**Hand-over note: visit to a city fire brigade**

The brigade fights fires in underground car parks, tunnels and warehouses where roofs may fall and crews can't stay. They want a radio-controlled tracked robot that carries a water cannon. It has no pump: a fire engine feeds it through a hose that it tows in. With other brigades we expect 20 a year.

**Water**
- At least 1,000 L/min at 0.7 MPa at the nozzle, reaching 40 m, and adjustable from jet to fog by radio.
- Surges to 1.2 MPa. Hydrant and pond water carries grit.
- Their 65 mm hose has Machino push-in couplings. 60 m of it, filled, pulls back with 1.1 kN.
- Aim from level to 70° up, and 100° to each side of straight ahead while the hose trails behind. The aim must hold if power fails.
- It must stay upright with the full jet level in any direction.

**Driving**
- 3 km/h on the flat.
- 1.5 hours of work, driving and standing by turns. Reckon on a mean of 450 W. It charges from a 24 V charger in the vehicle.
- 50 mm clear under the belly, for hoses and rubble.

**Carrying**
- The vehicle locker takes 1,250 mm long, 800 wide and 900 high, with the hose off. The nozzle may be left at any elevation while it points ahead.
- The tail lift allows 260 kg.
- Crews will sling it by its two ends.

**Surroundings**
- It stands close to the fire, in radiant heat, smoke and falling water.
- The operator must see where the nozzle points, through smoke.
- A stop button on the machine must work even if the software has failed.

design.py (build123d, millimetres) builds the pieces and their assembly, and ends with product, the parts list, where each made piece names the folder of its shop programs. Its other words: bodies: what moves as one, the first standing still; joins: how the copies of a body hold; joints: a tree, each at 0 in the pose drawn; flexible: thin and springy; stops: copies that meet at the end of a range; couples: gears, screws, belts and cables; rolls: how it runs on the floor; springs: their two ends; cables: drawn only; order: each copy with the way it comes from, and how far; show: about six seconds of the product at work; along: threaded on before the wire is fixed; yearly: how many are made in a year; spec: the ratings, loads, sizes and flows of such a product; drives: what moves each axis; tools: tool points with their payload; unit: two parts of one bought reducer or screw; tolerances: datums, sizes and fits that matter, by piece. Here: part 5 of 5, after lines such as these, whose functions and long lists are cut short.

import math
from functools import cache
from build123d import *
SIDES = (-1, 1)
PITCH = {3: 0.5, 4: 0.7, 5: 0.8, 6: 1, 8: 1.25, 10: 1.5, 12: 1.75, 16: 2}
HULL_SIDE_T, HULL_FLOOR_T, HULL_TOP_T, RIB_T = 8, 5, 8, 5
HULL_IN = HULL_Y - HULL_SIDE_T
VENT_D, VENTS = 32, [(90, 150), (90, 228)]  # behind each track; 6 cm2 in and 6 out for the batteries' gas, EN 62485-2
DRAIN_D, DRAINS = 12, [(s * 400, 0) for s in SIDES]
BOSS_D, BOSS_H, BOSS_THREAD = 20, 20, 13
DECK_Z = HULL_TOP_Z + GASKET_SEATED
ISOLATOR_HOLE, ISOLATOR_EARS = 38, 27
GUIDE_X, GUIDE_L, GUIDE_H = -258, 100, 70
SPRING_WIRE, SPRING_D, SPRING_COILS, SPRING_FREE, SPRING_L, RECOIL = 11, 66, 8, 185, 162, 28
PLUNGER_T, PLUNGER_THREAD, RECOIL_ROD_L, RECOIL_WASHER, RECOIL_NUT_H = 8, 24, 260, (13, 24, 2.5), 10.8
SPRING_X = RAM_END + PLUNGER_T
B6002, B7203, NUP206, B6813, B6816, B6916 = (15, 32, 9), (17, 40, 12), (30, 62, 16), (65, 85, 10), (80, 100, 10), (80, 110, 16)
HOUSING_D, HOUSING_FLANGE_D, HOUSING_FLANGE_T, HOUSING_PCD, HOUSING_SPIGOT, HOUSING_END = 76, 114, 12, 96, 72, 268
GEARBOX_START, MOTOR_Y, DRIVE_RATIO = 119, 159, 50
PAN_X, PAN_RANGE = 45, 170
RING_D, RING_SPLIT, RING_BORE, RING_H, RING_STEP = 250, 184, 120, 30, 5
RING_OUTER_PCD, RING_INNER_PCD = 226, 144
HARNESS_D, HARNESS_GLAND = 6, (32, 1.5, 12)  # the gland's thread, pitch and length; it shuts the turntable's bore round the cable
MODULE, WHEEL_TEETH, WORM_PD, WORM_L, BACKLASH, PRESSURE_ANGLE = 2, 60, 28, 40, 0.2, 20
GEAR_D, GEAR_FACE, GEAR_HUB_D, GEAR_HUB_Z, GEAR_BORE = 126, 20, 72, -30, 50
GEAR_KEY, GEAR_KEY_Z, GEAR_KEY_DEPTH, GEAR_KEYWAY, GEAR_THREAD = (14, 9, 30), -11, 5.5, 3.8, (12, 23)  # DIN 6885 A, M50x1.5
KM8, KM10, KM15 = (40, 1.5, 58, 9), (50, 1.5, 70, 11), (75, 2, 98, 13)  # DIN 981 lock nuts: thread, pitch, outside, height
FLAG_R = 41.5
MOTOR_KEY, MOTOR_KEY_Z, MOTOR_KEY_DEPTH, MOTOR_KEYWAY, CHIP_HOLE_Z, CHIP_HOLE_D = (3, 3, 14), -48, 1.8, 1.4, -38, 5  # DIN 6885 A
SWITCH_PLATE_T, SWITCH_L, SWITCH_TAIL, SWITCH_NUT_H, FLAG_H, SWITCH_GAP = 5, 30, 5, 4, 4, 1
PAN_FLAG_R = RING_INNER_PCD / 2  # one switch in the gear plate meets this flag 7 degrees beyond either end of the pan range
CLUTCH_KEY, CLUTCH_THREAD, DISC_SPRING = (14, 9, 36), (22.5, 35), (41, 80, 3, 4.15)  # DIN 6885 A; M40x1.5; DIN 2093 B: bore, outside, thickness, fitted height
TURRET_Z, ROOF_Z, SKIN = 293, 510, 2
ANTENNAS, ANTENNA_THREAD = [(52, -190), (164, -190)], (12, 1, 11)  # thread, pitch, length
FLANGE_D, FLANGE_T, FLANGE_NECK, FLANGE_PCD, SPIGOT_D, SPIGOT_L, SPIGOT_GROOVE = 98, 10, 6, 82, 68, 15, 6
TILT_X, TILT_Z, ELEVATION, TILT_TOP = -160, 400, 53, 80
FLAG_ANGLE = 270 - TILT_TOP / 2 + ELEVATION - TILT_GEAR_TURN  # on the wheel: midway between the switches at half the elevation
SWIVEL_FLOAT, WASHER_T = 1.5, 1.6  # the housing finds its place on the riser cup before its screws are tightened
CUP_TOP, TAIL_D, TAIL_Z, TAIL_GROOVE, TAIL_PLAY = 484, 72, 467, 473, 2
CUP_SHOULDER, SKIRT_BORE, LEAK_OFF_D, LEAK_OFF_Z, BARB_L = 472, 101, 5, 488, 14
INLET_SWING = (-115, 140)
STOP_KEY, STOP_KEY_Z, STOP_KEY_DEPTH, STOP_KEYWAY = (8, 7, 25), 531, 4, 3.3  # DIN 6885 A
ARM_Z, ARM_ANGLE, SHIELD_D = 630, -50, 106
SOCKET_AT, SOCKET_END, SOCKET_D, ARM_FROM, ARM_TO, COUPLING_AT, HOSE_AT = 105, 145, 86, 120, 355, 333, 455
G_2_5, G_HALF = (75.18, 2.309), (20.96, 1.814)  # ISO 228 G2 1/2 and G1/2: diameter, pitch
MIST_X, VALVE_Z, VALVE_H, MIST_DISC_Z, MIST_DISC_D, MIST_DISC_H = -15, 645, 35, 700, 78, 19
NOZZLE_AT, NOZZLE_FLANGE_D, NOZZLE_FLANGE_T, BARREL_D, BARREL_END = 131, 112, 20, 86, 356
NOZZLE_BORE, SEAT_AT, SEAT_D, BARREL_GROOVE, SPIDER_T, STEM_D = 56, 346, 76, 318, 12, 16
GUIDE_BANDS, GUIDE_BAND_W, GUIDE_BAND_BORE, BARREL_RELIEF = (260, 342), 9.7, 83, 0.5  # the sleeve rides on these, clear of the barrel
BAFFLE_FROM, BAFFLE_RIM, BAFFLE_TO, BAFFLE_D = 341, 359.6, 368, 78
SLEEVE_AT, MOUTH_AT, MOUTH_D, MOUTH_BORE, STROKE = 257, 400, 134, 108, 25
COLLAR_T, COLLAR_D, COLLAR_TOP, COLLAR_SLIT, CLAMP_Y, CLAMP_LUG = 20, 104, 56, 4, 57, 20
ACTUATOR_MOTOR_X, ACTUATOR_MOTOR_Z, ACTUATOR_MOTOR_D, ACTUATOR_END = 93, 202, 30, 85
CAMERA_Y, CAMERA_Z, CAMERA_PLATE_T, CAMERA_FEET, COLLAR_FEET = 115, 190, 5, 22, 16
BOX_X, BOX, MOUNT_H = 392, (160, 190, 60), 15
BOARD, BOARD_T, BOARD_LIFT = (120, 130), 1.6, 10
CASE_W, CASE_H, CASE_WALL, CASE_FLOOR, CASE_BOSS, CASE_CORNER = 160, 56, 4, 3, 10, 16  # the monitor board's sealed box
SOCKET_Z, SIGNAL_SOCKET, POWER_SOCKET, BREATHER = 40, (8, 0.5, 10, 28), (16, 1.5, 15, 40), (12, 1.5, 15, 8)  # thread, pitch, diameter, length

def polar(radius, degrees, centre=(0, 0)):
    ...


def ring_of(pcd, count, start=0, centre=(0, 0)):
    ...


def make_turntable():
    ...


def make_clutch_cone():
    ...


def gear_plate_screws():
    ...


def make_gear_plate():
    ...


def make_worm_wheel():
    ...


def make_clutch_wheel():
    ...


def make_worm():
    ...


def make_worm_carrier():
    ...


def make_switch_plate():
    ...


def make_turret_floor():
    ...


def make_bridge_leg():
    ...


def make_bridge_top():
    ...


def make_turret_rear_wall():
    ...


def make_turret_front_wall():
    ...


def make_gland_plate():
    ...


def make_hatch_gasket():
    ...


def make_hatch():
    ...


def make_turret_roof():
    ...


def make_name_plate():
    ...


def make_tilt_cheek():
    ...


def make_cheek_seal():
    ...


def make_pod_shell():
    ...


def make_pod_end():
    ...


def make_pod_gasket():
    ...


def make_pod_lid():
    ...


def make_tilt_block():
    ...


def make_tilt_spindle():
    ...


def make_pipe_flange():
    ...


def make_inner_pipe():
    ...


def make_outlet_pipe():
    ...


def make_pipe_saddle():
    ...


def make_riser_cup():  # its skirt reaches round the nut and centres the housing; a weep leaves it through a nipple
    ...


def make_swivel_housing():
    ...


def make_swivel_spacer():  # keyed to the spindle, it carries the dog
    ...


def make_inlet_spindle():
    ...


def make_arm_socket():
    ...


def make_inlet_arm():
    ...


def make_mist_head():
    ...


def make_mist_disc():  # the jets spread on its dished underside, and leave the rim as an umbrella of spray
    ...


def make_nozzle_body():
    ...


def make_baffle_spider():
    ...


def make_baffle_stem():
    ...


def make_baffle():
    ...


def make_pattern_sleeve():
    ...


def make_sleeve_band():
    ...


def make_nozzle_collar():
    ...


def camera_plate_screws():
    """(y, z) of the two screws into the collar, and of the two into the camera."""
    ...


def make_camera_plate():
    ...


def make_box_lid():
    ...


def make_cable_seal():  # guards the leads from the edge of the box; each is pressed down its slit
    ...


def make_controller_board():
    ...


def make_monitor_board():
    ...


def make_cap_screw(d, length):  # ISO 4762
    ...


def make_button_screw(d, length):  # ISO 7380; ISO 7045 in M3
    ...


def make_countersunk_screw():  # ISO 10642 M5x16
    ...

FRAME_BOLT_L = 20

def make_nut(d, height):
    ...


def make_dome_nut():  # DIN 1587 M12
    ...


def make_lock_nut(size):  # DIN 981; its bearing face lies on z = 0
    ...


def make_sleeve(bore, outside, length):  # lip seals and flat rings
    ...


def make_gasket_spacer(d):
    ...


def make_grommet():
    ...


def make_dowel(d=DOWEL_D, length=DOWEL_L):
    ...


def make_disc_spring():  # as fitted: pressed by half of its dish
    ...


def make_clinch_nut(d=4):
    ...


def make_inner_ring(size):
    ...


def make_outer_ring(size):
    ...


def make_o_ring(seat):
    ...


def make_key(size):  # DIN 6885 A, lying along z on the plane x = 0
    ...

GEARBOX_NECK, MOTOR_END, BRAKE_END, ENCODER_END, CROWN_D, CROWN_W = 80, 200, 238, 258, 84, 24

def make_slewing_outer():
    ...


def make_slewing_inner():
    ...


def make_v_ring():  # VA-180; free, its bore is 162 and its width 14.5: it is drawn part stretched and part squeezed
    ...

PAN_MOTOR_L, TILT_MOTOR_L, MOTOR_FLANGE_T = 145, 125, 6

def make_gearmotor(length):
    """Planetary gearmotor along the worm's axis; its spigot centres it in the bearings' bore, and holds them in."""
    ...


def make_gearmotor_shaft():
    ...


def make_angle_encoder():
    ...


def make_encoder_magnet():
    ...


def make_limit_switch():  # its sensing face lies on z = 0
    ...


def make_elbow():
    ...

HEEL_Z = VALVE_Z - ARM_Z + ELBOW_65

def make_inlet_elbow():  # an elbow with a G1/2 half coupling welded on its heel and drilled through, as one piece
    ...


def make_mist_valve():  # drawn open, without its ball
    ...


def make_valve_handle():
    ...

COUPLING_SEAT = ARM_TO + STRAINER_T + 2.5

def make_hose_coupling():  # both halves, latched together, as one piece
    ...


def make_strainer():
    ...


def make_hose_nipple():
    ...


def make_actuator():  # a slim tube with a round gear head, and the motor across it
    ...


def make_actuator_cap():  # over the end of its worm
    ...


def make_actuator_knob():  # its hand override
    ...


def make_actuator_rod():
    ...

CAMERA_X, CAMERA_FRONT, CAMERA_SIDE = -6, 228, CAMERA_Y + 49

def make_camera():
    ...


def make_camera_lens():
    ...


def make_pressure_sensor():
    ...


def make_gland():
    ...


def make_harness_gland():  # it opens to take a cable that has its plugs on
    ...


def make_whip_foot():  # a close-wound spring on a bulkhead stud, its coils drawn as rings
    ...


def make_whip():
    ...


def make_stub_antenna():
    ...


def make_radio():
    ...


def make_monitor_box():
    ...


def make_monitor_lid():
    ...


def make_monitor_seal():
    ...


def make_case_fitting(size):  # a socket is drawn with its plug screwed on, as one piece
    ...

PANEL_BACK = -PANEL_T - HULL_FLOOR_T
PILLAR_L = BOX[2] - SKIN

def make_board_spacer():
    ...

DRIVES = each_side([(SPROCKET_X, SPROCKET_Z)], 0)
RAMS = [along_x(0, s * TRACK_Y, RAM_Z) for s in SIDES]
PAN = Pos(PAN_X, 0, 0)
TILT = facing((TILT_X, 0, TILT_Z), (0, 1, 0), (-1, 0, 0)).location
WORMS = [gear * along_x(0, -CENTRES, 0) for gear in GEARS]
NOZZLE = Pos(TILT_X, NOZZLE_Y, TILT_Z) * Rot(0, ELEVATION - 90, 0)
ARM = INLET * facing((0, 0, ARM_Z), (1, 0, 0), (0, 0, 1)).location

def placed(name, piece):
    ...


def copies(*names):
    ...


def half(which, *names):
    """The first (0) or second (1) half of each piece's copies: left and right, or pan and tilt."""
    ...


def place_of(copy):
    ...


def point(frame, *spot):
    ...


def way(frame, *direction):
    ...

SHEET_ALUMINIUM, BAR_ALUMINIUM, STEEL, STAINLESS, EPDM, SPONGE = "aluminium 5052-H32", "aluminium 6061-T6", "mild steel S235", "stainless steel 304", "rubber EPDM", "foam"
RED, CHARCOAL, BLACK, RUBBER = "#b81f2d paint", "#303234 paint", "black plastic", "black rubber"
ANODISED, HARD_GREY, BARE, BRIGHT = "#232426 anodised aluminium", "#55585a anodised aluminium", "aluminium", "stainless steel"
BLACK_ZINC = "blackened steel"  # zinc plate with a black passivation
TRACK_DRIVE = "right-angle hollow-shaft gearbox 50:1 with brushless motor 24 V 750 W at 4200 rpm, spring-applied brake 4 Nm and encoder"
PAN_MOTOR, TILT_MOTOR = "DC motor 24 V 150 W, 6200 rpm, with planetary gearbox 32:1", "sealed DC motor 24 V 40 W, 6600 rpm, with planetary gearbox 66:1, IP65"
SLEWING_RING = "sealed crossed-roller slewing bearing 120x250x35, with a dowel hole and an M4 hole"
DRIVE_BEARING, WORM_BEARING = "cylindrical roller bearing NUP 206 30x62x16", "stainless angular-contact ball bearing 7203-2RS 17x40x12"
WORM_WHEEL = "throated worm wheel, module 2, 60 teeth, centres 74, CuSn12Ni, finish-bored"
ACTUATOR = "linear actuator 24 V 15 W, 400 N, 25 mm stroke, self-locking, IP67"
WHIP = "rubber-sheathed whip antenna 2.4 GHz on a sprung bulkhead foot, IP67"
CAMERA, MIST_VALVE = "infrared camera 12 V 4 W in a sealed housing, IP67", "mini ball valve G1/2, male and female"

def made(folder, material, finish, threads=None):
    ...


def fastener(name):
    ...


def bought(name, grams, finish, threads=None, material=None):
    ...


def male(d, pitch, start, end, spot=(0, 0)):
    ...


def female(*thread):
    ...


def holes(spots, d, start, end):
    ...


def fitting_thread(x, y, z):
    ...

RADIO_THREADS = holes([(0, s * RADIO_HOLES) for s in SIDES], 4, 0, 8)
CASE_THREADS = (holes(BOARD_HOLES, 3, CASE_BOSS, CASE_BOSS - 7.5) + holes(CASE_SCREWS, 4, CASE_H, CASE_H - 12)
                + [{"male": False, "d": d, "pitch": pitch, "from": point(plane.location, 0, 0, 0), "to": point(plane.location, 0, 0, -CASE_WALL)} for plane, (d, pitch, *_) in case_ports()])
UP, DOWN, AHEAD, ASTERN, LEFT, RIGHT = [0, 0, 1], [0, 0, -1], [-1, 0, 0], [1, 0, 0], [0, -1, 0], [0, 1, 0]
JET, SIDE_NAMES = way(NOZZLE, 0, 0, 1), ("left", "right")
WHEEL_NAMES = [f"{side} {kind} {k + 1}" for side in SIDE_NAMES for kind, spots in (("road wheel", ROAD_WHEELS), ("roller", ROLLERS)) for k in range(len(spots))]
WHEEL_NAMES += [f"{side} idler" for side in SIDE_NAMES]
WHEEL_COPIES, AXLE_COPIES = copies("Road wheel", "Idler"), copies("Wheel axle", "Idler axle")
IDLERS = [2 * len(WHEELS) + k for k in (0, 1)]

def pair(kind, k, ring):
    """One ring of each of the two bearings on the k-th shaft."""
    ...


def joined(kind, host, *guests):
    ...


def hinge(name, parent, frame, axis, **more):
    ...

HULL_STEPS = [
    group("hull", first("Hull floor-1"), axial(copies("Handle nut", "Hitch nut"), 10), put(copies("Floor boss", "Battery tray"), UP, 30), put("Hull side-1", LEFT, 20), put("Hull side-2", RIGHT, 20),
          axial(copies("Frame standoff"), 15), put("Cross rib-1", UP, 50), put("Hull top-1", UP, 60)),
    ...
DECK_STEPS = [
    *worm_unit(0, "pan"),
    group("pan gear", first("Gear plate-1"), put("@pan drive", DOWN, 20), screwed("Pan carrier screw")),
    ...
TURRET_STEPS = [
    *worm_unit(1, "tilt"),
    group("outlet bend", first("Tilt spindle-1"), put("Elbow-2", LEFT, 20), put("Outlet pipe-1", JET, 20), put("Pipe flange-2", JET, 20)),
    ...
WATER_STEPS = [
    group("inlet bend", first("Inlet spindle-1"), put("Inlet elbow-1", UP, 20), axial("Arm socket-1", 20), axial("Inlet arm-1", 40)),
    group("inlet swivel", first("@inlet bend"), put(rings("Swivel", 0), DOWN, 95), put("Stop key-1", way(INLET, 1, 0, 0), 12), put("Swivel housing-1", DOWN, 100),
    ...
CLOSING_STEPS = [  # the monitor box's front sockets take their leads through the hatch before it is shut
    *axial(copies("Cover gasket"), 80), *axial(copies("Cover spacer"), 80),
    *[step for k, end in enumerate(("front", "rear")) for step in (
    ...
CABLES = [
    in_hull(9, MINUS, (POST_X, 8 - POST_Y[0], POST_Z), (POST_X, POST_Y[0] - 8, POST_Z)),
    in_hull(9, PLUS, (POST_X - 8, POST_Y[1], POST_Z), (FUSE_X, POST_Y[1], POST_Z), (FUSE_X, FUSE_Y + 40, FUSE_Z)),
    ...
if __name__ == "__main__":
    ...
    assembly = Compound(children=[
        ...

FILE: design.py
        *placed("Box lid", make_box_lid()),  # Box lid
        *placed("Lid screw", make_button_screw(6, 12)),  # Lid screw
        *placed("Cable seal", make_cable_seal()),  # Cable seal
        *placed("Board spacer", make_board_spacer()),  # Board spacer
        *placed("Spacer nut", make_nut(3, 2.4)),  # Spacer nut
        *placed("Controller board", make_controller_board()),  # Controller board
        *placed("Monitor board", make_monitor_board()),  # Monitor board
        *placed("Board screw", make_button_screw(3, 6)),  # Board screw
        *placed("Slewing ring outer", make_slewing_outer()),  # Slewing ring outer
        *placed("Slewing ring inner", make_slewing_inner()),  # Slewing ring inner
        *placed("Ring screw", make_button_screw(8, 25)),  # Ring screw
        *placed("Turntable", make_turntable()),  # Turntable
        *placed("Turntable seal", make_v_ring()),  # Turntable seal
        *placed("Harness gland", make_harness_gland()),  # Harness gland
        *placed("Gear plate dowel", make_dowel()),  # Gear plate dowel
        *placed("Gear plate", make_gear_plate()),  # Gear plate
        *placed("Gear plate screw", make_cap_screw(8, 20)),  # Gear plate screw
        *placed("Pan carrier screw", make_countersunk_screw()),  # Pan carrier screw
        *placed("Tilt carrier screw", make_cap_screw(5, 16)),  # Tilt carrier screw
        *placed("Clutch wheel", make_clutch_wheel()),  # Clutch wheel
        *placed("Clutch cone", make_clutch_cone()),  # Clutch cone
        *placed("Clutch key", make_key(CLUTCH_KEY)),  # Clutch key
        *placed("Clutch spring", make_disc_spring()),  # Clutch spring
        *placed("Clutch nut", make_lock_nut(KM8)),  # Clutch nut
        *placed("Worm wheel", make_worm_wheel()),  # Worm wheel
        *placed("Gear key", make_key(GEAR_KEY)),  # Gear key
        *placed("Gear nut", make_lock_nut(KM10)),  # Gear nut
        *placed("Flag screw", make_cap_screw(4, 8)),  # Flag screw
        *placed("Worm carrier", make_worm_carrier()),  # Worm carrier
        *placed("Worm", make_worm()),  # Worm
        *placed("Worm bearing inner", make_inner_ring(B7203)),  # Worm bearing inner
        *placed("Worm bearing outer", make_outer_ring(B7203)),  # Worm bearing outer
        *placed("Motor key", make_key(MOTOR_KEY)),  # Motor key
        *placed("Encoder magnet", make_encoder_magnet()),  # Encoder magnet
        *placed("Pan motor", make_gearmotor(PAN_MOTOR_L)),  # Pan motor
        *placed("Pan motor shaft", make_gearmotor_shaft()),  # Pan motor shaft
        *placed("Tilt motor", make_gearmotor(TILT_MOTOR_L)),  # Tilt motor
        *placed("Tilt motor shaft", make_gearmotor_shaft()),  # Tilt motor shaft
        *placed("Motor screw", make_cap_screw(4, 14)),  # Motor screw
        *placed("Angle encoder", make_angle_encoder()),  # Angle encoder
        *placed("Encoder screw", make_cap_screw(4, 12)),  # Encoder screw
        *placed("Switch plate", make_switch_plate()),  # Switch plate
        *placed("Switch plate screw", make_cap_screw(5, 12)),  # Switch plate screw
        *placed("Limit switch", make_limit_switch()),  # Limit switch
        *placed("Switch nut", make_nut(8, SWITCH_NUT_H)),  # Switch nut
        *placed("Turret floor", make_turret_floor()),  # Turret floor
        *placed("Turret screw", make_cap_screw(8, 40)),  # Turret screw
        *placed("Bridge leg", make_bridge_leg()),  # Bridge leg
        *placed("Bridge top", make_bridge_top()),  # Bridge top
        *placed("Bridge screw", make_cap_screw(6, 12)),  # Bridge screw
        *placed("Monitor box", make_monitor_box()),  # Monitor box
        *placed("Monitor box screw", make_cap_screw(4, 8)),  # Monitor box screw
        *placed("Signal socket", make_case_fitting(SIGNAL_SOCKET)),  # Signal socket
        *placed("Power socket", make_case_fitting(POWER_SOCKET)),  # Power socket
        *placed("Breather", make_case_fitting(BREATHER)),  # Breather
        *placed("Monitor seal", make_monitor_seal()),  # Monitor seal
        *placed("Monitor lid", make_monitor_lid()),  # Monitor lid
        *placed("Monitor lid screw", make_button_screw(4, 12)),  # Monitor lid screw
        *placed("Turret front wall", make_turret_front_wall()),  # Turret front wall
        *placed("Turret rear wall", make_turret_rear_wall()),  # Turret rear wall
        *placed("Turret roof", make_turret_roof()),  # Turret roof
        *placed("Skirt screw", make_button_screw(5, 8)),  # Skirt screw
        *placed("Name plate", make_name_plate()),  # Name plate
        *placed("Name plate screw", make_button_screw(4, 8)),  # Name plate screw
        *placed("Pod shell", make_pod_shell()),  # Pod shell
        *placed("Pod end", make_pod_end()),  # Pod end
        *placed("Pod gasket", make_pod_gasket()),  # Pod gasket
        *placed("Pod spacer", make_gasket_spacer(4)),  # Pod spacer
        *placed("Pod lid", make_pod_lid()),  # Pod lid
        *placed("Grommet", make_grommet()),  # Grommet
        *placed("Pod nut", make_clinch_nut()),  # Pod nut
        *placed("Pod screw", make_button_screw(4, 10)),  # Pod screw
        *placed("Radio modem", make_radio()),  # Radio modem
        *placed("Video transmitter", make_radio()),  # Video transmitter
        *placed("Radio screw", make_button_screw(4, 8)),  # Radio screw
        *placed("Antenna foot", make_whip_foot()),  # Antenna foot
        *placed("Rod antenna", make_whip()),  # Rod antenna
        *placed("Stub antenna", make_stub_antenna()),  # Stub antenna
        *placed("Antenna nut", make_nut(12, 6)),  # Antenna nut
        *placed("Gland", make_gland()),  # Gland
        *placed("Gland nut", make_nut(16, 8)),  # Gland nut
        *placed("Gland plate", make_gland_plate()),  # Gland plate
        *placed("Gland plate screw", make_button_screw(4, 10)),  # Gland plate screw
        *placed("Gland plate nut", make_clinch_nut()),  # Gland plate nut
        *placed("Hatch", make_hatch()),  # Hatch
        *placed("Hatch gasket", make_hatch_gasket()),  # Hatch gasket
        *placed("Hatch spacer", make_gasket_spacer(4)),  # Hatch spacer
        *placed("Hatch nut", make_clinch_nut()),  # Hatch nut
        *placed("Hatch screw", make_button_screw(4, 10)),  # Hatch screw
        *placed("Tilt block", make_tilt_block()),  # Tilt block
        *placed("Block screw", make_cap_screw(6, 20)),  # Block screw
        *placed("Pressure sensor", make_pressure_sensor()),  # Pressure sensor
        *placed("Tilt cheek", make_tilt_cheek()),  # Tilt cheek
        *placed("Cheek seal", make_cheek_seal()),  # Cheek seal
        *placed("Cheek screw", make_button_screw(6, 16)),  # Cheek screw
        *placed("Tilt spindle", make_tilt_spindle()),  # Tilt spindle
        *placed("Tilt bearing inner", make_inner_ring(B6813)),  # Tilt bearing inner
        *placed("Tilt bearing outer", make_outer_ring(B6813)),  # Tilt bearing outer
        *placed("Tilt seal", make_o_ring(B6813[0])),  # Tilt seal
        *placed("Pipe flange", make_pipe_flange()),  # Pipe flange
        *placed("Flange seal", make_o_ring(SPIGOT_D)),  # Flange seal
        *placed("Flange screw", make_cap_screw(6, 20)),  # Flange screw
        *placed("Inner pipe", make_inner_pipe()),  # Inner pipe
        *placed("Pipe saddle", make_pipe_saddle()),  # Pipe saddle
        *placed("Riser cup", make_riser_cup()),  # Riser cup
        *placed("Leak-off nipple", make_hose_nipple()),  # Leak-off nipple
        *placed("Elbow", make_elbow()),  # Elbow
        *placed("Outlet pipe", make_outlet_pipe()),  # Outlet pipe
        *placed("Swivel housing", make_swivel_housing()),  # Swivel housing
        *placed("Swivel screw", make_button_screw(8, 25)),  # Swivel screw
        *placed("Swivel washer", make_sleeve(8.4, 16, WASHER_T)),  # Swivel washer
        *placed("Lower swivel bearing inner", make_inner_ring(B6916)),  # Lower swivel bearing inner
        *placed("Lower swivel bearing outer", make_outer_ring(B6916)),  # Lower swivel bearing outer
        *placed("Swivel spacer", make_swivel_spacer()),  # Swivel spacer
        *placed("Stop key", make_key(STOP_KEY)),  # Stop key
        *placed("Swivel bearing inner", make_inner_ring(B6816)),  # Swivel bearing inner
        *placed("Swivel bearing outer", make_outer_ring(B6816)),  # Swivel bearing outer
        *placed("Inlet spindle", make_inlet_spindle()),  # Inlet spindle
        *placed("Swivel nut", make_lock_nut(KM15)),  # Swivel nut
        *placed("Swivel seal", make_o_ring(TAIL_D)),  # Swivel seal
        *placed("Inlet elbow", make_inlet_elbow()),  # Inlet elbow
        *placed("Arm socket", make_arm_socket()),  # Arm socket
        *placed("Inlet arm", make_inlet_arm()),  # Inlet arm
        *placed("Strainer", make_strainer()),  # Strainer
        *placed("Coupling gasket", make_sleeve(63, 75, 3)),  # Coupling gasket
        *placed("Hose coupling", make_hose_coupling()),  # Hose coupling
        *placed("Mist valve", make_mist_valve()),  # Mist valve
        *placed("Valve handle", make_valve_handle()),  # Valve handle
        *placed("Mist head", make_mist_head()),  # Mist head

        *placed("Mist disc", make_mist_disc()),  # Mist disc
        *placed("Mist nut", make_dome_nut()),  # Mist nut
        *placed("Nozzle body", make_nozzle_body()),  # Nozzle body
        *placed("Baffle spider", make_baffle_spider()),  # Baffle spider
        *placed("Spider screw", make_cap_screw(8, 25)),  # Spider screw
        *placed("Baffle stem", make_baffle_stem()),  # Baffle stem
        *placed("Baffle", make_baffle()),  # Baffle
        *placed("Baffle screw", make_button_screw(8, 40)),  # Baffle screw
        *placed("Barrel seal", make_o_ring(BARREL_D)),  # Barrel seal
        *placed("Guide band", make_sleeve(GUIDE_BAND_BORE, BARREL_D, GUIDE_BAND_W - 0.2)),  # Guide band
        *placed("Sleeve screw", make_button_screw(6, 8)),  # Sleeve screw
        *placed("Conduit fitting", make_gland()),  # Conduit fitting
        *placed("Pattern sleeve", make_pattern_sleeve()),  # Pattern sleeve
        *placed("Sleeve band", make_sleeve_band()),  # Sleeve band
        *placed("Nozzle collar", make_nozzle_collar()),  # Nozzle collar
        *placed("Collar screw", make_cap_screw(6, 40)),  # Collar screw
        *placed("Actuator", make_actuator()),  # Actuator
        *placed("Actuator cap", make_actuator_cap()),  # Actuator cap
        *placed("Actuator knob", make_actuator_knob()),  # Actuator knob
        *placed("Actuator rod", make_actuator_rod()),  # Actuator rod
        *placed("Actuator screw", make_cap_screw(5, 10)),  # Actuator screw
        *placed("Rod screw", make_button_screw(6, 40)),  # Rod screw
        *placed("Camera plate", make_camera_plate()),  # Camera plate
        *placed("Camera plate screw", make_cap_screw(4, 10)),  # Camera plate screw
        *placed("Camera screw", make_cap_screw(5, 12)),  # Camera screw
        *placed("Camera", make_camera()),  # Camera
        *placed("Camera lens", make_camera_lens()),  # Camera lens
    ])

product = {
    "name": "Tracked fire-fighting robot",
    "yearly": 20,
    "pieces": {
        "Hull floor": made("hull_floor", SHEET_ALUMINIUM, RED),
        "Hull side": made("hull_side", SHEET_ALUMINIUM, RED),
        "Hull top": made("hull_top", SHEET_ALUMINIUM, RED),
        "Cross rib": made("cross_rib", SHEET_ALUMINIUM, RED),
        "Floor boss": made("floor_boss", BAR_ALUMINIUM, RED, [female(6, 1, BOSS_H, BOSS_H - BOSS_THREAD)]),
        "Deck gasket": made("deck_gasket", SPONGE, RUBBER),
        "Deck spacer": bought("spacer washer 9x16x2", 2.2, BRIGHT, material=STAINLESS),
        "Deck": made("deck", STEEL, CHARCOAL),
        "Deck screw": fastener("ISO7380 M8x20"),
        "Deck strip": made("deck_strip", STEEL, CHARCOAL),
        "Strip screw": fastener("ISO7380 M8x25"),
        "Cover gasket": made("cover_gasket", SPONGE, RUBBER),
        "Cover spacer": bought("spacer washer 6.6x12x2", 1.2, BRIGHT, material=STAINLESS),
        "End cover": made("end_cover", SHEET_ALUMINIUM, RED),
        "Cover screw": fastener("ISO7380 M6x12"),
        "Guard post": bought("round spacer 6.6x16x12", 16, BRIGHT, material=STAINLESS),
        "Front guard": made("cover_guard", SHEET_ALUMINIUM, CHARCOAL),
        "Rear guard": made("cover_guard", SHEET_ALUMINIUM, RED),
        "Guard screw": fastener("ISO7380 M6x30"),
        "Guard nut": fastener("ISO4032 M6"),
        "Handle": made("handle", STEEL, RED),
        "Handle screw": fastener("ISO7380 M6x20"),
        "Handle nut": fastener("CLINCH M6"),
        "Hitch": made("hitch", STEEL, CHARCOAL),
        "Hitch screw": fastener("ISO7380 M6x20"),
        "Hitch nut": fastener("CLINCH M6"),
        "Vent": bought("labyrinth vent plug M32x1.5 with gauze and seal, 3 cm2 clear, IP55", 22, BLACK, [male(VENT_D, 1.5, 0, -18)]),
        "Vent nut": bought("panel nut M32x1.5", 16, "nickel", [female(VENT_D, 1.5, 0, 6)]),
        "Drain": bought("non-return drain plug M12x1.5 with seal, IP66", 12, BRIGHT, [male(DRAIN_D, 1.5, 0, -HULL_FLOOR_T)], STAINLESS),
        "Rear panel": made("rear_panel", SHEET_ALUMINIUM, "#e4e0d6 paint"),
        "Stop button": bought("latching emergency stop button 22 mm, 2 NC, 24 V 3 A, IP67", 60, "#d8261c plastic", [male(22, 1.5, 0, -20)]),
        "Charging socket": bought("charging socket 22 mm, 2 poles, 24 V 15 A, with cap, IP67", 40, BLACK, [male(22, 1.5, 0, -20)]),
        "Panel nut": bought("panel nut M22x1.5", 10, "nickel", [female(22, 1.5, 0, 6)]),
        "Isolator": bought("battery isolator switch 24 V 200 A, IP67", 220, BLACK, holes([(s * ISOLATOR_EARS, 0) for s in SIDES], 5, PANEL_BACK, PANEL_BACK - 12)),
        "Isolator screw": fastener("ISO7380 M5x16"),
        "Track": bought("endless rubber track 110 x 40 x 60, with steel cords and inner drive lugs", 6200, RUBBER, material="rubber NR"),
        "Track frame": made("track_frame", STEEL, CHARCOAL),
        "Side plate": made("side_plate", SHEET_ALUMINIUM, RED),
        "Frame standoff": made("frame_standoff", BAR_ALUMINIUM, RED),
        "Frame bolt": bought("hexagon flange bolt DIN 6921 M10x20", 27, BRIGHT, [male(10, PITCH[10], 0, -FRAME_BOLT_L)], STAINLESS),
        "Frame spacer": made("frame_spacer", BAR_ALUMINIUM, ANODISED),
        "Plate screw": fastener("ISO7380 M8x20"),
        "Axle screw": fastener("ISO7380 M8x20"),
        "Road wheel": made("road_wheel", BAR_ALUMINIUM, ANODISED),
        "Wheel axle": made("wheel_axle", "stainless steel 303", BRIGHT),
        "Idler": made("idler", BAR_ALUMINIUM, ANODISED),
        "Idler axle": made("idler_axle", "stainless steel 303", BRIGHT),
        "Axle ring": made("axle_ring", "stainless steel 303", BRIGHT),
        "Idler screw": fastener("ISO7380 M8x20"),
        "Wheel bearing inner": bought("stainless ball bearing 6002-2RS 15x32x9", 10, "steel"),
        "Wheel bearing outer": bought("stainless ball bearing 6002-2RS 15x32x9", 20, "steel"),
        "Fork arm": made("fork_arm", STEEL, CHARCOAL),
        "Fork block": made("fork_block", BAR_ALUMINIUM, ANODISED),
        "Fork screw": fastener("ISO7380 M6x16"),
        "Fork dowel": fastener("ISO2338 8x20"),
        "Tension ram": made("tension_ram", "stainless steel 303", BRIGHT),
        "Ram screw": fastener("ISO4762 M12x60"),
        "Ram guide": made("ram_guide", BAR_ALUMINIUM, HARD_GREY),
        "Guide bolt": fastener("ISO4017 M10x20"),
        "Ram dowel": fastener("ISO2338 6x16"),
        "Ram key": bought("parallel key DIN 6885 A 12x8x40", 28, BRIGHT, material=STAINLESS),
        "Ram wiper": bought("cased wiper seal 40x50x7", 12, RUBBER, material="rubber NBR"),
        "Spring plunger": made("spring_plunger", BAR_ALUMINIUM, HARD_GREY, [female(12, PITCH[12], -PLUNGER_T, PLUNGER_THREAD - PLUNGER_T)]),
        "Recoil spring": made("recoil_spring", "spring steel", CHARCOAL),
        "Spring abutment": made("spring_abutment", BAR_ALUMINIUM, HARD_GREY),
        "Tension rod": fastener("ROD M12x260"),
        "Tension washer": fastener("ISO7089 M12"),
        "Tension nut": fastener("ISO4032 M12"),
        "Drive gearbox": bought(TRACK_DRIVE, 4800, "grey paint", holes(ring_of(HOUSING_PCD, 6), 8, HULL_IN, HULL_IN - 18)),
        "Drive output": bought(TRACK_DRIVE, 1300, "steel"),
        "Drive motor": bought(TRACK_DRIVE, 2400, "black paint"),
        "Drive rotor": bought(TRACK_DRIVE, 1400, "steel"),
        "Drive brake": bought(TRACK_DRIVE, 900, "zinc steel"),
        "Drive encoder": bought(TRACK_DRIVE, 90, BLACK),
        "Bearing housing": made("bearing_housing", BAR_ALUMINIUM, ANODISED),
        "Housing screw": fastener("ISO4762 M8x35"),
        "Drive shaft": made("drive_shaft", "alloy steel 42CrMo4", "blackened steel"),
        "Drive bearing inner": bought(DRIVE_BEARING, 75, "steel"),
        "Drive bearing outer": bought(DRIVE_BEARING, 145, "steel"),
        "Drive key": bought("parallel key DIN 6885 A 8x7x40", 17, "steel"),
        "Drive seal": bought("double-lip shaft seal 42x55x7", 12, RUBBER, material="rubber NBR"),
        "Sprocket hub": made("sprocket_hub", "steel C45", BLACK_ZINC),
        "Hub cap": made("hub_cap", STEEL, CHARCOAL),
        "Hub screw": fastener("ISO4762 M10x25"),
        "Sprocket": made("sprocket", BAR_ALUMINIUM, ANODISED),
        "Sprocket screw": fastener("ISO7380 M8x25"),
        "Battery tray": made("battery_tray", SHEET_ALUMINIUM, RED),
        "Battery mat": made("battery_mat", EPDM, RUBBER),
        "Battery": bought("sealed lead-acid battery 12 V 40 Ah, 197x165x170", 13500, "dark grey plastic"),
        "Battery clamp": made("battery_clamp", STEEL, CHARCOAL),
        "Battery pad": made("battery_pad", EPDM, RUBBER),
        "Clamp screw": fastener("ISO4762 M6x12"),
        "Power tray": made("power_tray", SHEET_ALUMINIUM, BARE),
        "Tray screw": fastener("ISO4762 M6x12"),
        "Track driver": bought("brushless motor driver 24 V, 40 A, 80 A peak, CAN", 520, "#2c4f8c paint"),
        "Main fuse": bought("fuse 150 A 32 V in a covered holder", 110, BLACK),
        "Fuse screw": fastener("ISO4762 M4x8"),
        "Terminal boot": bought("insulating boot for a battery terminal, 25 mm2", 6, RUBBER, material=EPDM),
        "Contactor": bought("sealed contactor 200 A with a mirror contact, coil 24 V 4 W", 380, BLACK),
        "Inclinometer": bought("two-axis inclinometer with gyroscope, 24 V, CAN, IP67", 110, BLACK),
        "Unit screw": fastener("ISO4762 M4x8"),
        "Fuse block": bought("covered block with three blade fuses, 25 A, 15 A and 10 A, 32 V", 55, BLACK),
        "Fuse block screw": fastener("ISO4762 M4x8"),
        "Rubber mount": bought("anti-vibration mount 20x15, studs M6x10", 18, RUBBER, [male(6, 1, 0, -10), male(6, 1, MOUNT_H, MOUNT_H + 10)]),
        "Controller box": made("controller_box", SHEET_ALUMINIUM, BARE),
        "Box pillar": bought("hexagon pillar M6x58, female both ends", 30, "nickel", [female(6, 1, 0, 14), female(6, 1, PILLAR_L, PILLAR_L - 14)]),
        "Box lid": made("box_lid", SHEET_ALUMINIUM, BARE),
        "Lid screw": fastener("ISO7380 M6x12"),
        "Cable seal": made("cable_seal", EPDM, RUBBER),
        "Board spacer": bought("hexagon spacer M3x10, male and female", 2, "brass", [male(3, 0.5, 0, -6), female(3, 0.5, BOARD_LIFT, BOARD_LIFT - 7)]),
        "Spacer nut": fastener("ISO4032 M3"),
        "Controller board": made("controller_board", "FR4", "green plastic"),
        "Monitor board": made("monitor_board", "FR4", "green plastic"),
        "Board screw": fastener("ISO7045 M3x6"),
        "Slewing ring outer": bought(SLEWING_RING, 4900, "steel", holes(ring_of(RING_OUTER_PCD, 8, 22.5), 8, RING_H, RING_H - 20) + holes(gear_plate_screws(), 8, 0, 15)),
        "Slewing ring inner": bought(SLEWING_RING, 3300, "steel", holes(ring_of(RING_INNER_PCD, 6, 30), 8, RING_H, RING_H - 20) + holes([(-PAN_FLAG_R, 0)], 4, 0, 10)),
        "Ring screw": fastener("ISO7380 M8x25"),
        "Turntable": made("turntable", "steel C45", BLACK_ZINC),
        "Turntable seal": bought("V-ring seal VA-180", 45, RUBBER, material="rubber NBR"),
        "Harness gland": bought("split cable gland M32x1.5 with an insert for 6 mm, IP66", 30, BLACK, [male(*HARNESS_GLAND[:2], 0, -HARNESS_GLAND[2])]),
        "Gear plate dowel": fastener("ISO2338 6x16"),
        "Gear plate": made("gear_plate", STEEL, "zinc steel"),
        "Gear plate screw": fastener("ISO4762 M8x20"),
        "Pan carrier screw": fastener("ISO10642 M5x16"),
        "Tilt carrier screw": fastener("ISO4762 M5x16"),
        "Clutch wheel": bought(f"{WORM_WHEEL} with two cones", 1150, "phosphor bronze", material="phosphor bronze"),
        "Clutch cone": made("clutch_cone", "steel C45", "blackened steel"),
        "Clutch key": bought("parallel key DIN 6885 A 14x9x36", 33, "steel"),
        "Clutch spring": bought("disc spring DIN 2093 B 80x41x3, free height 5.3, phosphated", 87, "blackened steel"),
        "Clutch nut": bought("self-locking nut KM8 M40x1.5, with a nylon patch", 85, "steel", [female(*KM8[:2], 0, KM8[3])]),
        "Worm wheel": bought(f"{WORM_WHEEL} 50 with keyway", 2000, "phosphor bronze", holes([polar(FLAG_R, FLAG_ANGLE)], 4, GEAR_FACE / 2, 0), "phosphor bronze"),
        "Gear key": bought("parallel key DIN 6885 A 14x9x30", 27, BRIGHT, material=STAINLESS),
        "Gear nut": bought("stainless self-locking nut KM10 M50x1.5, with a nylon patch", 140, BRIGHT, [female(*KM10[:2], 0, KM10[3])]),
        "Flag screw": {"bought": "ISO4762 M4x8", "finish": "zinc steel"},
        "Worm carrier": made("worm_carrier", BAR_ALUMINIUM, BARE),
        "Worm": made("worm", "stainless steel 420", BRIGHT),
        "Worm bearing inner": bought(WORM_BEARING, 22, "steel"),
        "Worm bearing outer": bought(WORM_BEARING, 43, "steel"),
        "Motor key": bought("parallel key DIN 6885 A 3x3x14", 1, "steel"),
        "Encoder magnet": bought("diametral magnet 6 mm in an aluminium holder 10x4", 1, BARE),
        "Pan motor": bought(PAN_MOTOR, 1500, "black paint"),
        "Pan motor shaft": bought(PAN_MOTOR, 40, "steel"),
        "Tilt motor": bought(TILT_MOTOR, 1200, "black paint"),
        "Tilt motor shaft": bought(TILT_MOTOR, 40, "steel"),
        "Motor screw": fastener("ISO4762 M4x14"),
        "Angle encoder": bought("contactless multi-turn absolute encoder 36 mm, 5 V, SSI, IP67", 70, "#2c4f8c paint"),
        "Encoder screw": fastener("ISO4762 M4x12"),
        "Switch plate": made("switch_plate", SHEET_ALUMINIUM, BARE),
        "Switch plate screw": fastener("ISO4762 M5x12"),
        "Limit switch": bought("flush inductive proximity switch M8x1, range 2 mm, 24 V, IP67", 15, "nickel", [male(8, 1, 0, SWITCH_L)]),
        "Switch nut": fastener("ISO4035 M8x1"),
        "Turret floor": made("turret_floor", STEEL, CHARCOAL),
        "Turret screw": fastener("ISO4762 M8x40"),
        "Bridge leg": made("bridge_leg", STEEL, CHARCOAL),
        "Bridge top": made("bridge_top", STEEL, CHARCOAL),
        "Bridge screw": fastener("ISO4762 M6x12"),
        "Monitor box": bought("die-cast aluminium enclosure 160x160x60 with feet, IP67, base, drilled and tapped", 760, "grey paint", CASE_THREADS, "aluminium A380"),
        "Monitor box screw": fastener("ISO4762 M4x8"),
        "Signal socket": bought("panel socket M8 with seal, leads and screwed plug, 2 to 6 poles, 1.5 A, IP67", 14, "nickel", [male(*SIGNAL_SOCKET[:2], 0, -CASE_WALL - 3)]),
        "Power socket": bought("panel socket M12 with seal, leads and screwed plug, 2 to 5 poles, 12 A, IP67", 45, "nickel", [male(*POWER_SOCKET[:2], 0, -CASE_WALL - 3)]),
        "Breather": bought("membrane vent M12x1.5 with seal, IP68", 3, BLACK, [male(*BREATHER[:2], 0, -CASE_WALL - 3)]),
        "Monitor seal": bought("lid seal for the enclosure 160x160", 2, RUBBER, material="silicone"),
        "Monitor lid": bought("lid for the die-cast enclosure 160x160", 270, "grey paint", material="aluminium A380"),
        "Monitor lid screw": fastener("ISO7380 M4x12"),
        "Turret front wall": made("turret_front_wall", SHEET_ALUMINIUM, RED),
        "Turret rear wall": made("turret_rear_wall", SHEET_ALUMINIUM, RED),
        "Turret roof": made("turret_roof", SHEET_ALUMINIUM, RED),
        "Skirt screw": fastener("ISO7380 M5x8"),
        "Name plate": made("name_plate", SHEET_ALUMINIUM, RED),
        "Name plate screw": fastener("ISO7380 M4x8"),
        "Pod shell": made("pod_shell", SHEET_ALUMINIUM, RED),
        "Pod end": made("pod_end", SHEET_ALUMINIUM, RED),
        "Pod gasket": made("pod_gasket", SPONGE, RUBBER),
        "Pod spacer": bought("spacer washer 4.5x9x2", 0.8, BRIGHT, material=STAINLESS),
        "Pod lid": made("pod_lid", SHEET_ALUMINIUM, RED),
        "Grommet": bought("split sealing grommet for two 4 mm leads, 24x2", 4, RUBBER, material=EPDM),
        "Pod nut": fastener("CLINCH M4"),
        "Pod screw": fastener("ISO7380 M4x10"),
        "Radio modem": bought("radio modem 2.4 GHz, 12 V 3 W", 140, "aluminium", RADIO_THREADS),
        "Video transmitter": bought("video transmitter 5.8 GHz, 12 V 6 W", 140, "aluminium", RADIO_THREADS),
        "Radio screw": fastener("ISO7380 M4x8"),
        "Antenna foot": bought(WHIP, 25, BRIGHT, [male(*ANTENNA_THREAD[:2], 0, -ANTENNA_THREAD[2])]),
        "Rod antenna": bought(WHIP, 5, BLACK, material=EPDM),
        "Stub antenna": bought("bulkhead stub antenna 5.8 GHz, IP67", 45, "#b4b2a8 plastic", [male(*ANTENNA_THREAD[:2], 0, -ANTENNA_THREAD[2])]),
        "Antenna nut": fastener("ISO4035 M12x1"),
        "Gland": {"bought": "GLAND M16", "finish": "nickel"},
        "Gland nut": fastener("ISO4035 M16x1.5"),
        "Gland plate": made("gland_plate", SHEET_ALUMINIUM, CHARCOAL),
        "Gland plate screw": fastener("ISO7380 M4x10"),
        "Gland plate nut": fastener("CLINCH M4"),
        "Hatch": made("hatch", SHEET_ALUMINIUM, RED),
        "Hatch gasket": made("hatch_gasket", SPONGE, RUBBER),
        "Hatch spacer": bought("spacer washer 4.5x9x2", 0.8, BRIGHT, material=STAINLESS),
        "Hatch nut": fastener("CLINCH M4"),
        "Hatch screw": fastener("ISO7380 M4x10"),
        "Tilt block": made("tilt_block", BAR_ALUMINIUM, HARD_GREY),
        "Block screw": fastener("ISO4762 M6x20"),
        "Pressure sensor": bought("pressure sensor 0-16 bar, 5 V, M12x1.5 with seal", 60, BRIGHT, [male(12, 1.5, 0, -11)], STAINLESS),
        "Tilt cheek": made("tilt_cheek", SHEET_ALUMINIUM, RED),
        "Cheek seal": bought("self-adhesive strip of closed-cell EPDM sponge 6x3", 2, RUBBER, material=SPONGE),
        "Cheek screw": fastener("ISO7380 M6x16"),
        "Tilt spindle": made("tilt_spindle", STAINLESS, BRIGHT),
        "Tilt bearing inner": bought("stainless ball bearing 6813-2RS 65x85x10", 50, "steel"),
        "Tilt bearing outer": bought("stainless ball bearing 6813-2RS 65x85x10", 80, "steel"),
        "Tilt seal": {"bought": "ORING 60x3", "material": "rubber EPDM"},
        "Pipe flange": made("pipe_flange", STAINLESS, BRIGHT),
        "Flange seal": {"bought": "ORING 63x3", "material": "rubber EPDM"},
        "Flange screw": fastener("ISO4762 M6x20"),
        "Inner pipe": made("inner_pipe", STAINLESS, BRIGHT),
        "Pipe saddle": made("pipe_saddle", STAINLESS, BRIGHT),
        "Riser cup": made("riser_cup", STAINLESS, BRIGHT),
        "Leak-off nipple": bought("hose nipple M5 for a tube 6x4, with seal", 3, BRIGHT, [male(LEAK_OFF_D, PITCH[LEAK_OFF_D], 0, -4)], STAINLESS),
        "Elbow": bought("butt-weld elbow 90 degrees 60.3x3, short radius, EN 10253", 345, BRIGHT, material=STAINLESS),
        "Outlet pipe": made("outlet_pipe", STAINLESS, BRIGHT),
        "Swivel housing": made("swivel_housing", BAR_ALUMINIUM, ANODISED),
        "Swivel screw": fastener("ISO7380 M8x25"),
        "Swivel washer": fastener("ISO7089 M8"),
        "Lower swivel bearing inner": bought("stainless ball bearing 6916-2RS 80x110x16", 150, "steel"),
        "Lower swivel bearing outer": bought("stainless ball bearing 6916-2RS 80x110x16", 230, "steel"),
        "Swivel spacer": made("swivel_spacer", STAINLESS, BRIGHT),
        "Stop key": bought("parallel key DIN 6885 A 8x7x25", 10, BRIGHT, material=STAINLESS),
        "Swivel bearing inner": bought("stainless ball bearing 6816-2RS 80x100x10", 60, "steel"),
        "Swivel bearing outer": bought("stainless ball bearing 6816-2RS 80x100x10", 90, "steel"),
        "Inlet spindle": made("inlet_spindle", STAINLESS, BRIGHT),
        "Swivel nut": bought("self-locking nut KM15 M75x2, with a nylon patch", 300, BRIGHT, [female(*KM15[:2], 0, KM15[3])]),
        "Swivel seal": {"bought": "ORING 67x3", "material": "rubber EPDM"},
        "Inlet elbow": bought("butt-weld elbow 90 degrees 76.1x3, short radius, with G1/2 heel outlet", 620, BRIGHT,
                              [female(*G_HALF, HEEL_Z, HEEL_Z - 12, (MIST_X, 0))], STAINLESS),
        "Arm socket": made("arm_socket", STAINLESS, BRIGHT),
        "Inlet arm": made("inlet_arm", STAINLESS, BRIGHT),
        "Strainer": bought("basket strainer DN65 x 220, perforated 1.5 mm, 33% open", 200, BRIGHT, material=STAINLESS),
        "Coupling gasket": bought("flat gasket 63x75x3", 5, RUBBER, material=EPDM),
        "Hose coupling": bought("Machino fire hose coupling 65, female thread 2.5 inch BSP, with hose tail", 950, HARD_GREY, [female(*G_2_5, COUPLING_AT, COUPLING_SEAT)], BAR_ALUMINIUM),
        "Mist valve": bought(MIST_VALVE, 110, BRIGHT, [male(*G_HALF, 0, -10), female(*G_HALF, VALVE_H, VALVE_H - 14)], STAINLESS),
        "Valve handle": bought(MIST_VALVE, 4, "#d8261c plastic"),
        "Mist head": made("mist_head", "stainless steel 303", BRIGHT),
        "Mist disc": made("mist_disc", BAR_ALUMINIUM, BARE),
        "Mist nut": fastener("DIN1587 M12"),
        "Nozzle body": made("nozzle_body", BAR_ALUMINIUM, HARD_GREY),
        "Baffle spider": made("baffle_spider", "stainless steel 303", BRIGHT),
        "Spider screw": fastener("ISO4762 M8x25"),
        "Baffle stem": made("baffle_stem", "stainless steel 303", BRIGHT),
        "Baffle": made("baffle", BAR_ALUMINIUM, ANODISED),
        "Baffle screw": fastener("ISO7380 M8x40"),
        "Barrel seal": {"bought": "ORING 81x3", "material": "rubber EPDM"},
        "Guide band": {**bought("split acetal guide band 83x86x9.5", 5, "white plastic", material="acetal (POM)"), "flexible": True},
        "Sleeve screw": fastener("ISO7380 M6x8"),
        "Conduit fitting": {"bought": "GLAND M16", "finish": "nickel"},
        "Pattern sleeve": made("pattern_sleeve", BAR_ALUMINIUM, ANODISED),
        "Sleeve band": made("sleeve_band", BAR_ALUMINIUM, BARE),
        "Nozzle collar": made("nozzle_collar", BAR_ALUMINIUM, ANODISED),
        "Collar screw": fastener("ISO4762 M6x40"),
        "Actuator": bought(ACTUATOR, 535, "black paint", [fitting_thread(ACTUATOR_MOTOR_X, ACTUATOR_END, ACTUATOR_MOTOR_Z)]),
        "Actuator cap": bought(ACTUATOR, 5, BRIGHT),
        "Actuator knob": bought(ACTUATOR, 20, BARE),
        "Actuator rod": bought(ACTUATOR, 70, "blackened steel"),
        "Actuator screw": fastener("ISO4762 M5x10"),
        "Rod screw": fastener("ISO7380 M6x40"),
        "Camera plate": made("camera_plate", STAINLESS, BRIGHT),
        "Camera plate screw": fastener("ISO4762 M4x10"),
        "Camera screw": fastener("ISO4762 M5x12"),
        "Camera": bought(CAMERA, 650, CHARCOAL, [{"male": False, "d": 5, "pitch": 0.8, "from": [-COLLAR_D / 2, *spot], "to": [10 - COLLAR_D / 2, *spot]} for spot in camera_plate_screws()[1]]
                         + [fitting_thread(CAMERA_X, CAMERA_SIDE, CAMERA_Z)]),
        "Camera lens": bought(CAMERA, 20, "#7f93b8 plastic"),
    },
    "bodies": {
        "hull": ["Hull floor-1"],
        **{f"{side} sprocket": half(k, "Sprocket", "Sprocket screw", "Sprocket hub", "Hub cap", "Hub screw", "Drive shaft", "Drive key", "Drive bearing inner", "Drive output")
           for k, side in enumerate(SIDE_NAMES)},
        **{f"{side} fork": half(k, "Tension ram", "Ram key", "Ram dowel", "Ram screw", "Fork block", "Fork arm", "Fork dowel", "Fork screw", "Idler axle", "Idler screw",
                                "Spring plunger", "Tension rod", "Tension washer", "Tension nut") + [f"Axle ring-{IDLERS[k] + 1}", *pair("Wheel", IDLERS[k], "inner")]
           for k, side in enumerate(SIDE_NAMES)},
        **{f"{side} rotor": half(k, "Drive rotor") for k, side in enumerate(SIDE_NAMES)},
        **{name: [WHEEL_COPIES[k], *pair("Wheel", k, "outer")] for k, name in enumerate(WHEEL_NAMES)},
        **{f"{name} worm": half(k, "Worm", "Worm bearing inner", "Motor key", "Encoder magnet") + [f"{name.title()} motor shaft-1"] for k, name in enumerate(("pan", "tilt"))},
        "pan": half(0, "Flag screw", "Pipe flange", "Flange seal", "Flange screw", "Elbow") + copies("Limit switch")[1:] + copies("Switch nut")[1:]
        + half(1, "Worm carrier", "Worm bearing outer", "Motor screw", "Angle encoder", "Encoder screw", "Board spacer", "Board screw")
        + copies("Clutch wheel", "Clutch cone", "Clutch key", "Clutch spring", "Clutch nut", "Switch plate", "Switch plate screw", "Leak-off nipple", "Monitor box",
                 "Monitor box screw", "Signal socket", "Power socket", "Breather", "Monitor seal", "Monitor lid", "Monitor lid screw")
        + copies("Slewing ring inner", "Turntable", "Turntable seal", "Turret floor", "Turret screw", "Tilt carrier screw", "Tilt motor", "Bridge leg", "Bridge top", "Bridge screw",
                 "Monitor board", "Turret front wall", "Turret rear wall", "Turret roof", "Skirt screw", "Name plate", "Name plate screw", "Pod shell", "Pod end",
                 "Pod gasket", "Pod spacer", "Grommet", "Pod lid", "Pod nut", "Pod screw", "Radio modem", "Video transmitter", "Radio screw",
                 "Antenna foot", "Rod antenna", "Stub antenna", "Antenna nut", "Gland",
                 "Gland nut", "Tilt block", "Block screw", "Pressure sensor", "Tilt cheek", "Cheek screw", "Tilt bearing outer", "Inner pipe", "Pipe saddle",
                 "Riser cup", "Swivel housing", "Swivel screw", "Swivel washer", "Swivel bearing outer", "Lower swivel bearing outer", "Harness gland", "Cheek seal",
                 "Gland plate", "Gland plate screw", "Gland plate nut", "Hatch", "Hatch gasket", "Hatch spacer", "Hatch nut", "Hatch screw"),
        "tilt": half(1, "Flag screw", "Pipe flange", "Flange seal", "Flange screw", "Elbow") + copies("Worm wheel", "Gear key", "Gear nut")
        + copies("Tilt spindle", "Tilt bearing inner", "Tilt seal", "Outlet pipe", "Nozzle body", "Baffle spider", "Spider screw", "Baffle stem", "Baffle", "Baffle screw",
                 "Barrel seal", "Guide band", "Nozzle collar", "Collar screw", "Actuator", "Actuator cap", "Actuator knob", "Actuator screw",
                 "Camera plate", "Camera plate screw", "Camera screw", "Camera",
                 "Camera lens", "Conduit fitting"),
        "pattern": copies("Pattern sleeve", "Sleeve band", "Actuator rod", "Rod screw", "Sleeve screw"),
        "inlet": copies("Inlet spindle", "Swivel bearing inner", "Lower swivel bearing inner", "Swivel spacer", "Swivel nut", "Swivel seal", "Inlet elbow", "Arm socket", "Inlet arm", "Coupling gasket", "Hose coupling",
                        "Stop key", "Strainer", "Mist valve", "Valve handle", "Mist head", "Mist disc", "Mist nut"),
    },
    # Screws are set in threadlocker, which seals those that pass a wall. The bearing housings, rear panel, gland plate and swivel flange
    # are bedded in sealant, the pipe threads too, and the boards are lacquered; none of these films is drawn or listed
    "joins": [  # all welds are TIG; the pipes are purged, and welded in jigs that hold their ends within 0.5
        *[join for k in (0, 1) for join in joined("weld", f"Hull side-{k + 1}", *half(k, "Frame standoff"))],
        *joined("press", "Hull floor-1", *copies("Handle nut", "Hitch nut")),
        *joined("press", "Turret front wall-1", *copies("Hatch nut", "Gland plate nut")), ["Cheek seal-1", "Tilt cheek-1", "glue"],
        *joined("press", "Gear plate-1", *copies("Gear plate dowel")),
        *[join for k in (0, 1) for join in joined("press", f"Battery-{k + 1}", *half(k, "Terminal boot"))],
        *joined("weld", "Hull floor-1", *copies("Hull side", "Floor boss", "Battery tray")), *joined("weld", "Hull top-1", *copies("Hull side"), "Hull floor-1"),
        *joined("weld", "Cross rib-1", *copies("Hull side"), "Hull top-1"),
        *joined("weld", "Turret rear wall-1", "Turret front wall-1", "Turret roof-1", "Pod shell-1"), ["Turret roof-1", "Turret front wall-1", "weld"],
        *joined("weld", "Bridge top-1", *copies("Bridge leg")), *joined("weld", "Pod shell-1", *copies("Pod end")), *joined("press", "Pod shell-1", *copies("Pod nut")),
        *joined("weld", "Inner pipe-1", "Pipe flange-1", "Elbow-1", "Pipe saddle-1"), ["Riser cup-1", "Elbow-1", "weld"],
        *joined("weld", "Elbow-2", "Tilt spindle-1", "Outlet pipe-1"), ["Pipe flange-2", "Outlet pipe-1", "weld"],
        *joined("weld", "Inlet elbow-1", "Inlet spindle-1", "Arm socket-1"), ["Inlet arm-1", "Arm socket-1", "weld"],
        *[join for k, wheel in enumerate(WHEEL_COPIES) for join in joined("press", wheel, *pair("Wheel", k, "outer"))],
        *[join for k in (0, 1) for kind, shaft in (("Drive", "Drive shaft"), ("Worm", "Worm")) for join in joined("press", f"{shaft}-{k + 1}", *pair(kind, k, "inner"))],
        *[[f"Drive seal-{n}", f"Bearing housing-{n}", "press"] for n in (1, 2)], *[[f"Ram wiper-{n}", f"Ram guide-{n}", "press"] for n in (1, 2)],
        *[join for k in (0, 1) for join in joined("press", f"Fork block-{k + 1}", *half(k, "Fork dowel", "Ram dowel"))],
        *joined("press", "Tilt block-1", *copies("Tilt bearing outer")), *joined("press", "Swivel housing-1", *copies("Swivel bearing outer", "Lower swivel bearing outer")),
        ["Turntable seal-1", "Turntable-1", "press"],  # it grips by its own stretch
        ["Sleeve band-1", "Pattern sleeve-1", "press"], ["Nozzle collar-1", "Nozzle body-1", "clamp"],
        *[[mat, tray, "glue"] for mat, tray in zip(copies("Battery mat"), copies("Battery tray"))], ["Battery pad-1", "Battery clamp-1", "glue"],
        ["Cable seal-1", "Controller box-1", "glue"], *[[f"Encoder magnet-{n}", f"Worm-{n}", "glue"] for n in (1, 2)],
    ],
    "joints": [
        *[hinge(f"{side} sprocket", "hull", place_of(f"Sprocket-{k + 1}"), LEFT) for k, side in enumerate(SIDE_NAMES)],
        *[hinge(f"{side} rotor", "hull", DRIVES[k] * Pos(-MOTOR_END / 2, 0, MOTOR_Y), AHEAD) for k, side in enumerate(SIDE_NAMES)],
        *[{"name": f"{side} recoil", "type": "slide", "on": "hull", "moves": f"{side} fork", "at": point(ram, 0, 0, GUIDE_X), "axis": ASTERN, "range": [0, RECOIL]}
          for side, ram in zip(SIDE_NAMES, RAMS)],
        *[hinge(name, name.replace("idler", "fork") if "idler" in name else "hull", place_of(wheel), LEFT) for name, wheel in zip(WHEEL_NAMES, WHEEL_COPIES)],
        hinge("pan", "hull", PAN * Pos(0, 0, DECK_Z), UP, range=[-PAN_RANGE, PAN_RANGE]),  # the ends of the range serve when the hose lies abeam
        hinge("pan worm", "hull", WORMS[0], AHEAD),
        hinge("tilt", "pan", TILT, RIGHT, range=[-ELEVATION, TILT_TOP - ELEVATION]), hinge("tilt worm", "pan", WORMS[1], AHEAD),
        {"name": "pattern", "type": "slide", "on": "tilt", "moves": "pattern", "at": point(NOZZLE, 0, 0, SEAT_AT), "axis": JET, "range": [-STROKE, 0]},
        hinge("inlet", "pan", PAN * Pos(0, 0, ROOF_Z), UP, range=[angle - ARM_ANGLE for angle in INLET_SWING], holds_by="load"),  # the hose swings it
    ],
    "tolerances": {"together": [["Fork arm", "Fork block"], ["Fork block", "Tension ram"]]},  # screwed up, then reamed and dowelled
    "stops": [
        {"joint": "pattern", "at": -STROKE, "between": ["Pattern sleeve-1", "Nozzle collar-1"]}, {"joint": "pattern", "at": 0, "between": ["Actuator rod-1", "Actuator-1"]},
        *[{"joint": "inlet", "at": angle - ARM_ANGLE, "between": ["Swivel spacer-1", "Swivel housing-1"]} for angle in INLET_SWING],
        *[{"joint": f"{side} recoil", "at": at, "between": half(k, name, "Spring abutment")}
          for k, side in enumerate(SIDE_NAMES) for at, name in ((0, "Tension washer"), (RECOIL, "Spring plunger"))],
    ],
    "springs": [{"copy": f"Recoil spring-{k + 1}", "from": [f"{side} fork", point(RAMS[k], 0, 0, SPRING_X)], "to": ["hull", point(RAMS[k], 0, 0, SPRING_X + SPRING_L)]}
                for k, side in enumerate(SIDE_NAMES)],
    "couples": [
        *[{"follows": f"{side} rotor", "drive": f"{side} sprocket", "ratio": DRIVE_RATIO, "between": half(k, "Drive rotor", "Drive output"), "unit": True}
          for k, side in enumerate(SIDE_NAMES)],
        *[{"follows": name, "drive": f"{side} sprocket", "between": [wheel, f"Sprocket-{k + 1}"], "belt": f"Track-{k + 1}"}
          for k, side in enumerate(SIDE_NAMES) for name, wheel in zip(WHEEL_NAMES, WHEEL_COPIES) if name.startswith(side)],
        {"follows": "pan worm", "drive": "pan", "ratio": WHEEL_TEETH, "between": ["Worm-1", "Clutch wheel-1"]},
        {"follows": "tilt worm", "drive": "tilt", "ratio": -WHEEL_TEETH, "between": ["Worm-2", "Worm wheel-1"]},
    ],
    "drives": [  # 4200 rpm through 50:1 turn the sprockets at 84 rpm, 3.6 km/h
        *[{"joint": f"{side} sprocket", "by": half(k, "Drive motor", "Drive rotor"), "rated": 75, "peak": 150, "speed": 504, "brake": True} for k, side in enumerate(SIDE_NAMES)],
        {"joint": "pan", "by": ["Pan motor-1", "Pan motor shaft-1"], "rated": 135, "peak": 170, "speed": 19},  # a level jet asks 96; the worms are 40% efficient and lock themselves
        {"joint": "tilt", "by": ["Tilt motor-1", "Tilt motor shaft-1"], "rated": 60, "peak": 100, "speed": 10},
        {"joint": "pattern", "by": ["Actuator-1", "Actuator rod-1"], "rated": 400, "peak": 600, "speed": 6},
    ],
    "tools": [{"on": "Pattern sleeve-1", "at": point(NOZZLE, 0, 0, MOUTH_AT), "payload_kg": 1}],  # the water in bend and nozzle; hose and jet are under "loads"
    "rolls": {"along": AHEAD, "wheels": [[f"{side} sprocket", f"Sprocket-{k + 1}"] for k, side in enumerate(SIDE_NAMES)]},
    "cables": CABLES,
    "order": HULL_STEPS + DECK_STEPS + TURRET_STEPS + WATER_STEPS + CLOSING_STEPS,
    "show": [
        {"move": {"roll": 450, "tilt": -35}, "seconds": 1.8},
        {"move": {"pan": -55, "inlet": 55, "tilt": -15}, "seconds": 1.2},
        {"move": {"pattern": -STROKE, "tilt": 20}, "seconds": 0.8},
        {"move": {"pan": 20, "inlet": -20, "tilt": -25}, "seconds": 1.4},
        {"move": {"pan": 0, "inlet": 0, "tilt": 0, "pattern": 0}, "seconds": 1},
    ],
    "spec": {
        "grams": 213000, "size": [1165, None, None],
        "volts": 24, "watts": 450, "run_hours": 1.5,  # the mean at work with a hose, driving and standing by turns; at this rate the blocks give 70% of their 960 Wh
        "flows": [{"of": "water", "bar": 8, "in": point(ARM, 0, 0, HOSE_AT - 10), "out": point(NOZZLE, 0, 20, BAFFLE_FROM - 15), "bore": 12}],
        "loads": [{"on": "Hose coupling-1", "newtons": 1100, "way": way(ARM, 0, 0, 1)}, {"on": "Nozzle body-1", "newtons": 710, "way": way(NOZZLE, 0, 0, -1)},
                  {"in": "Nozzle body-1", "bar": 12}],
    },
}
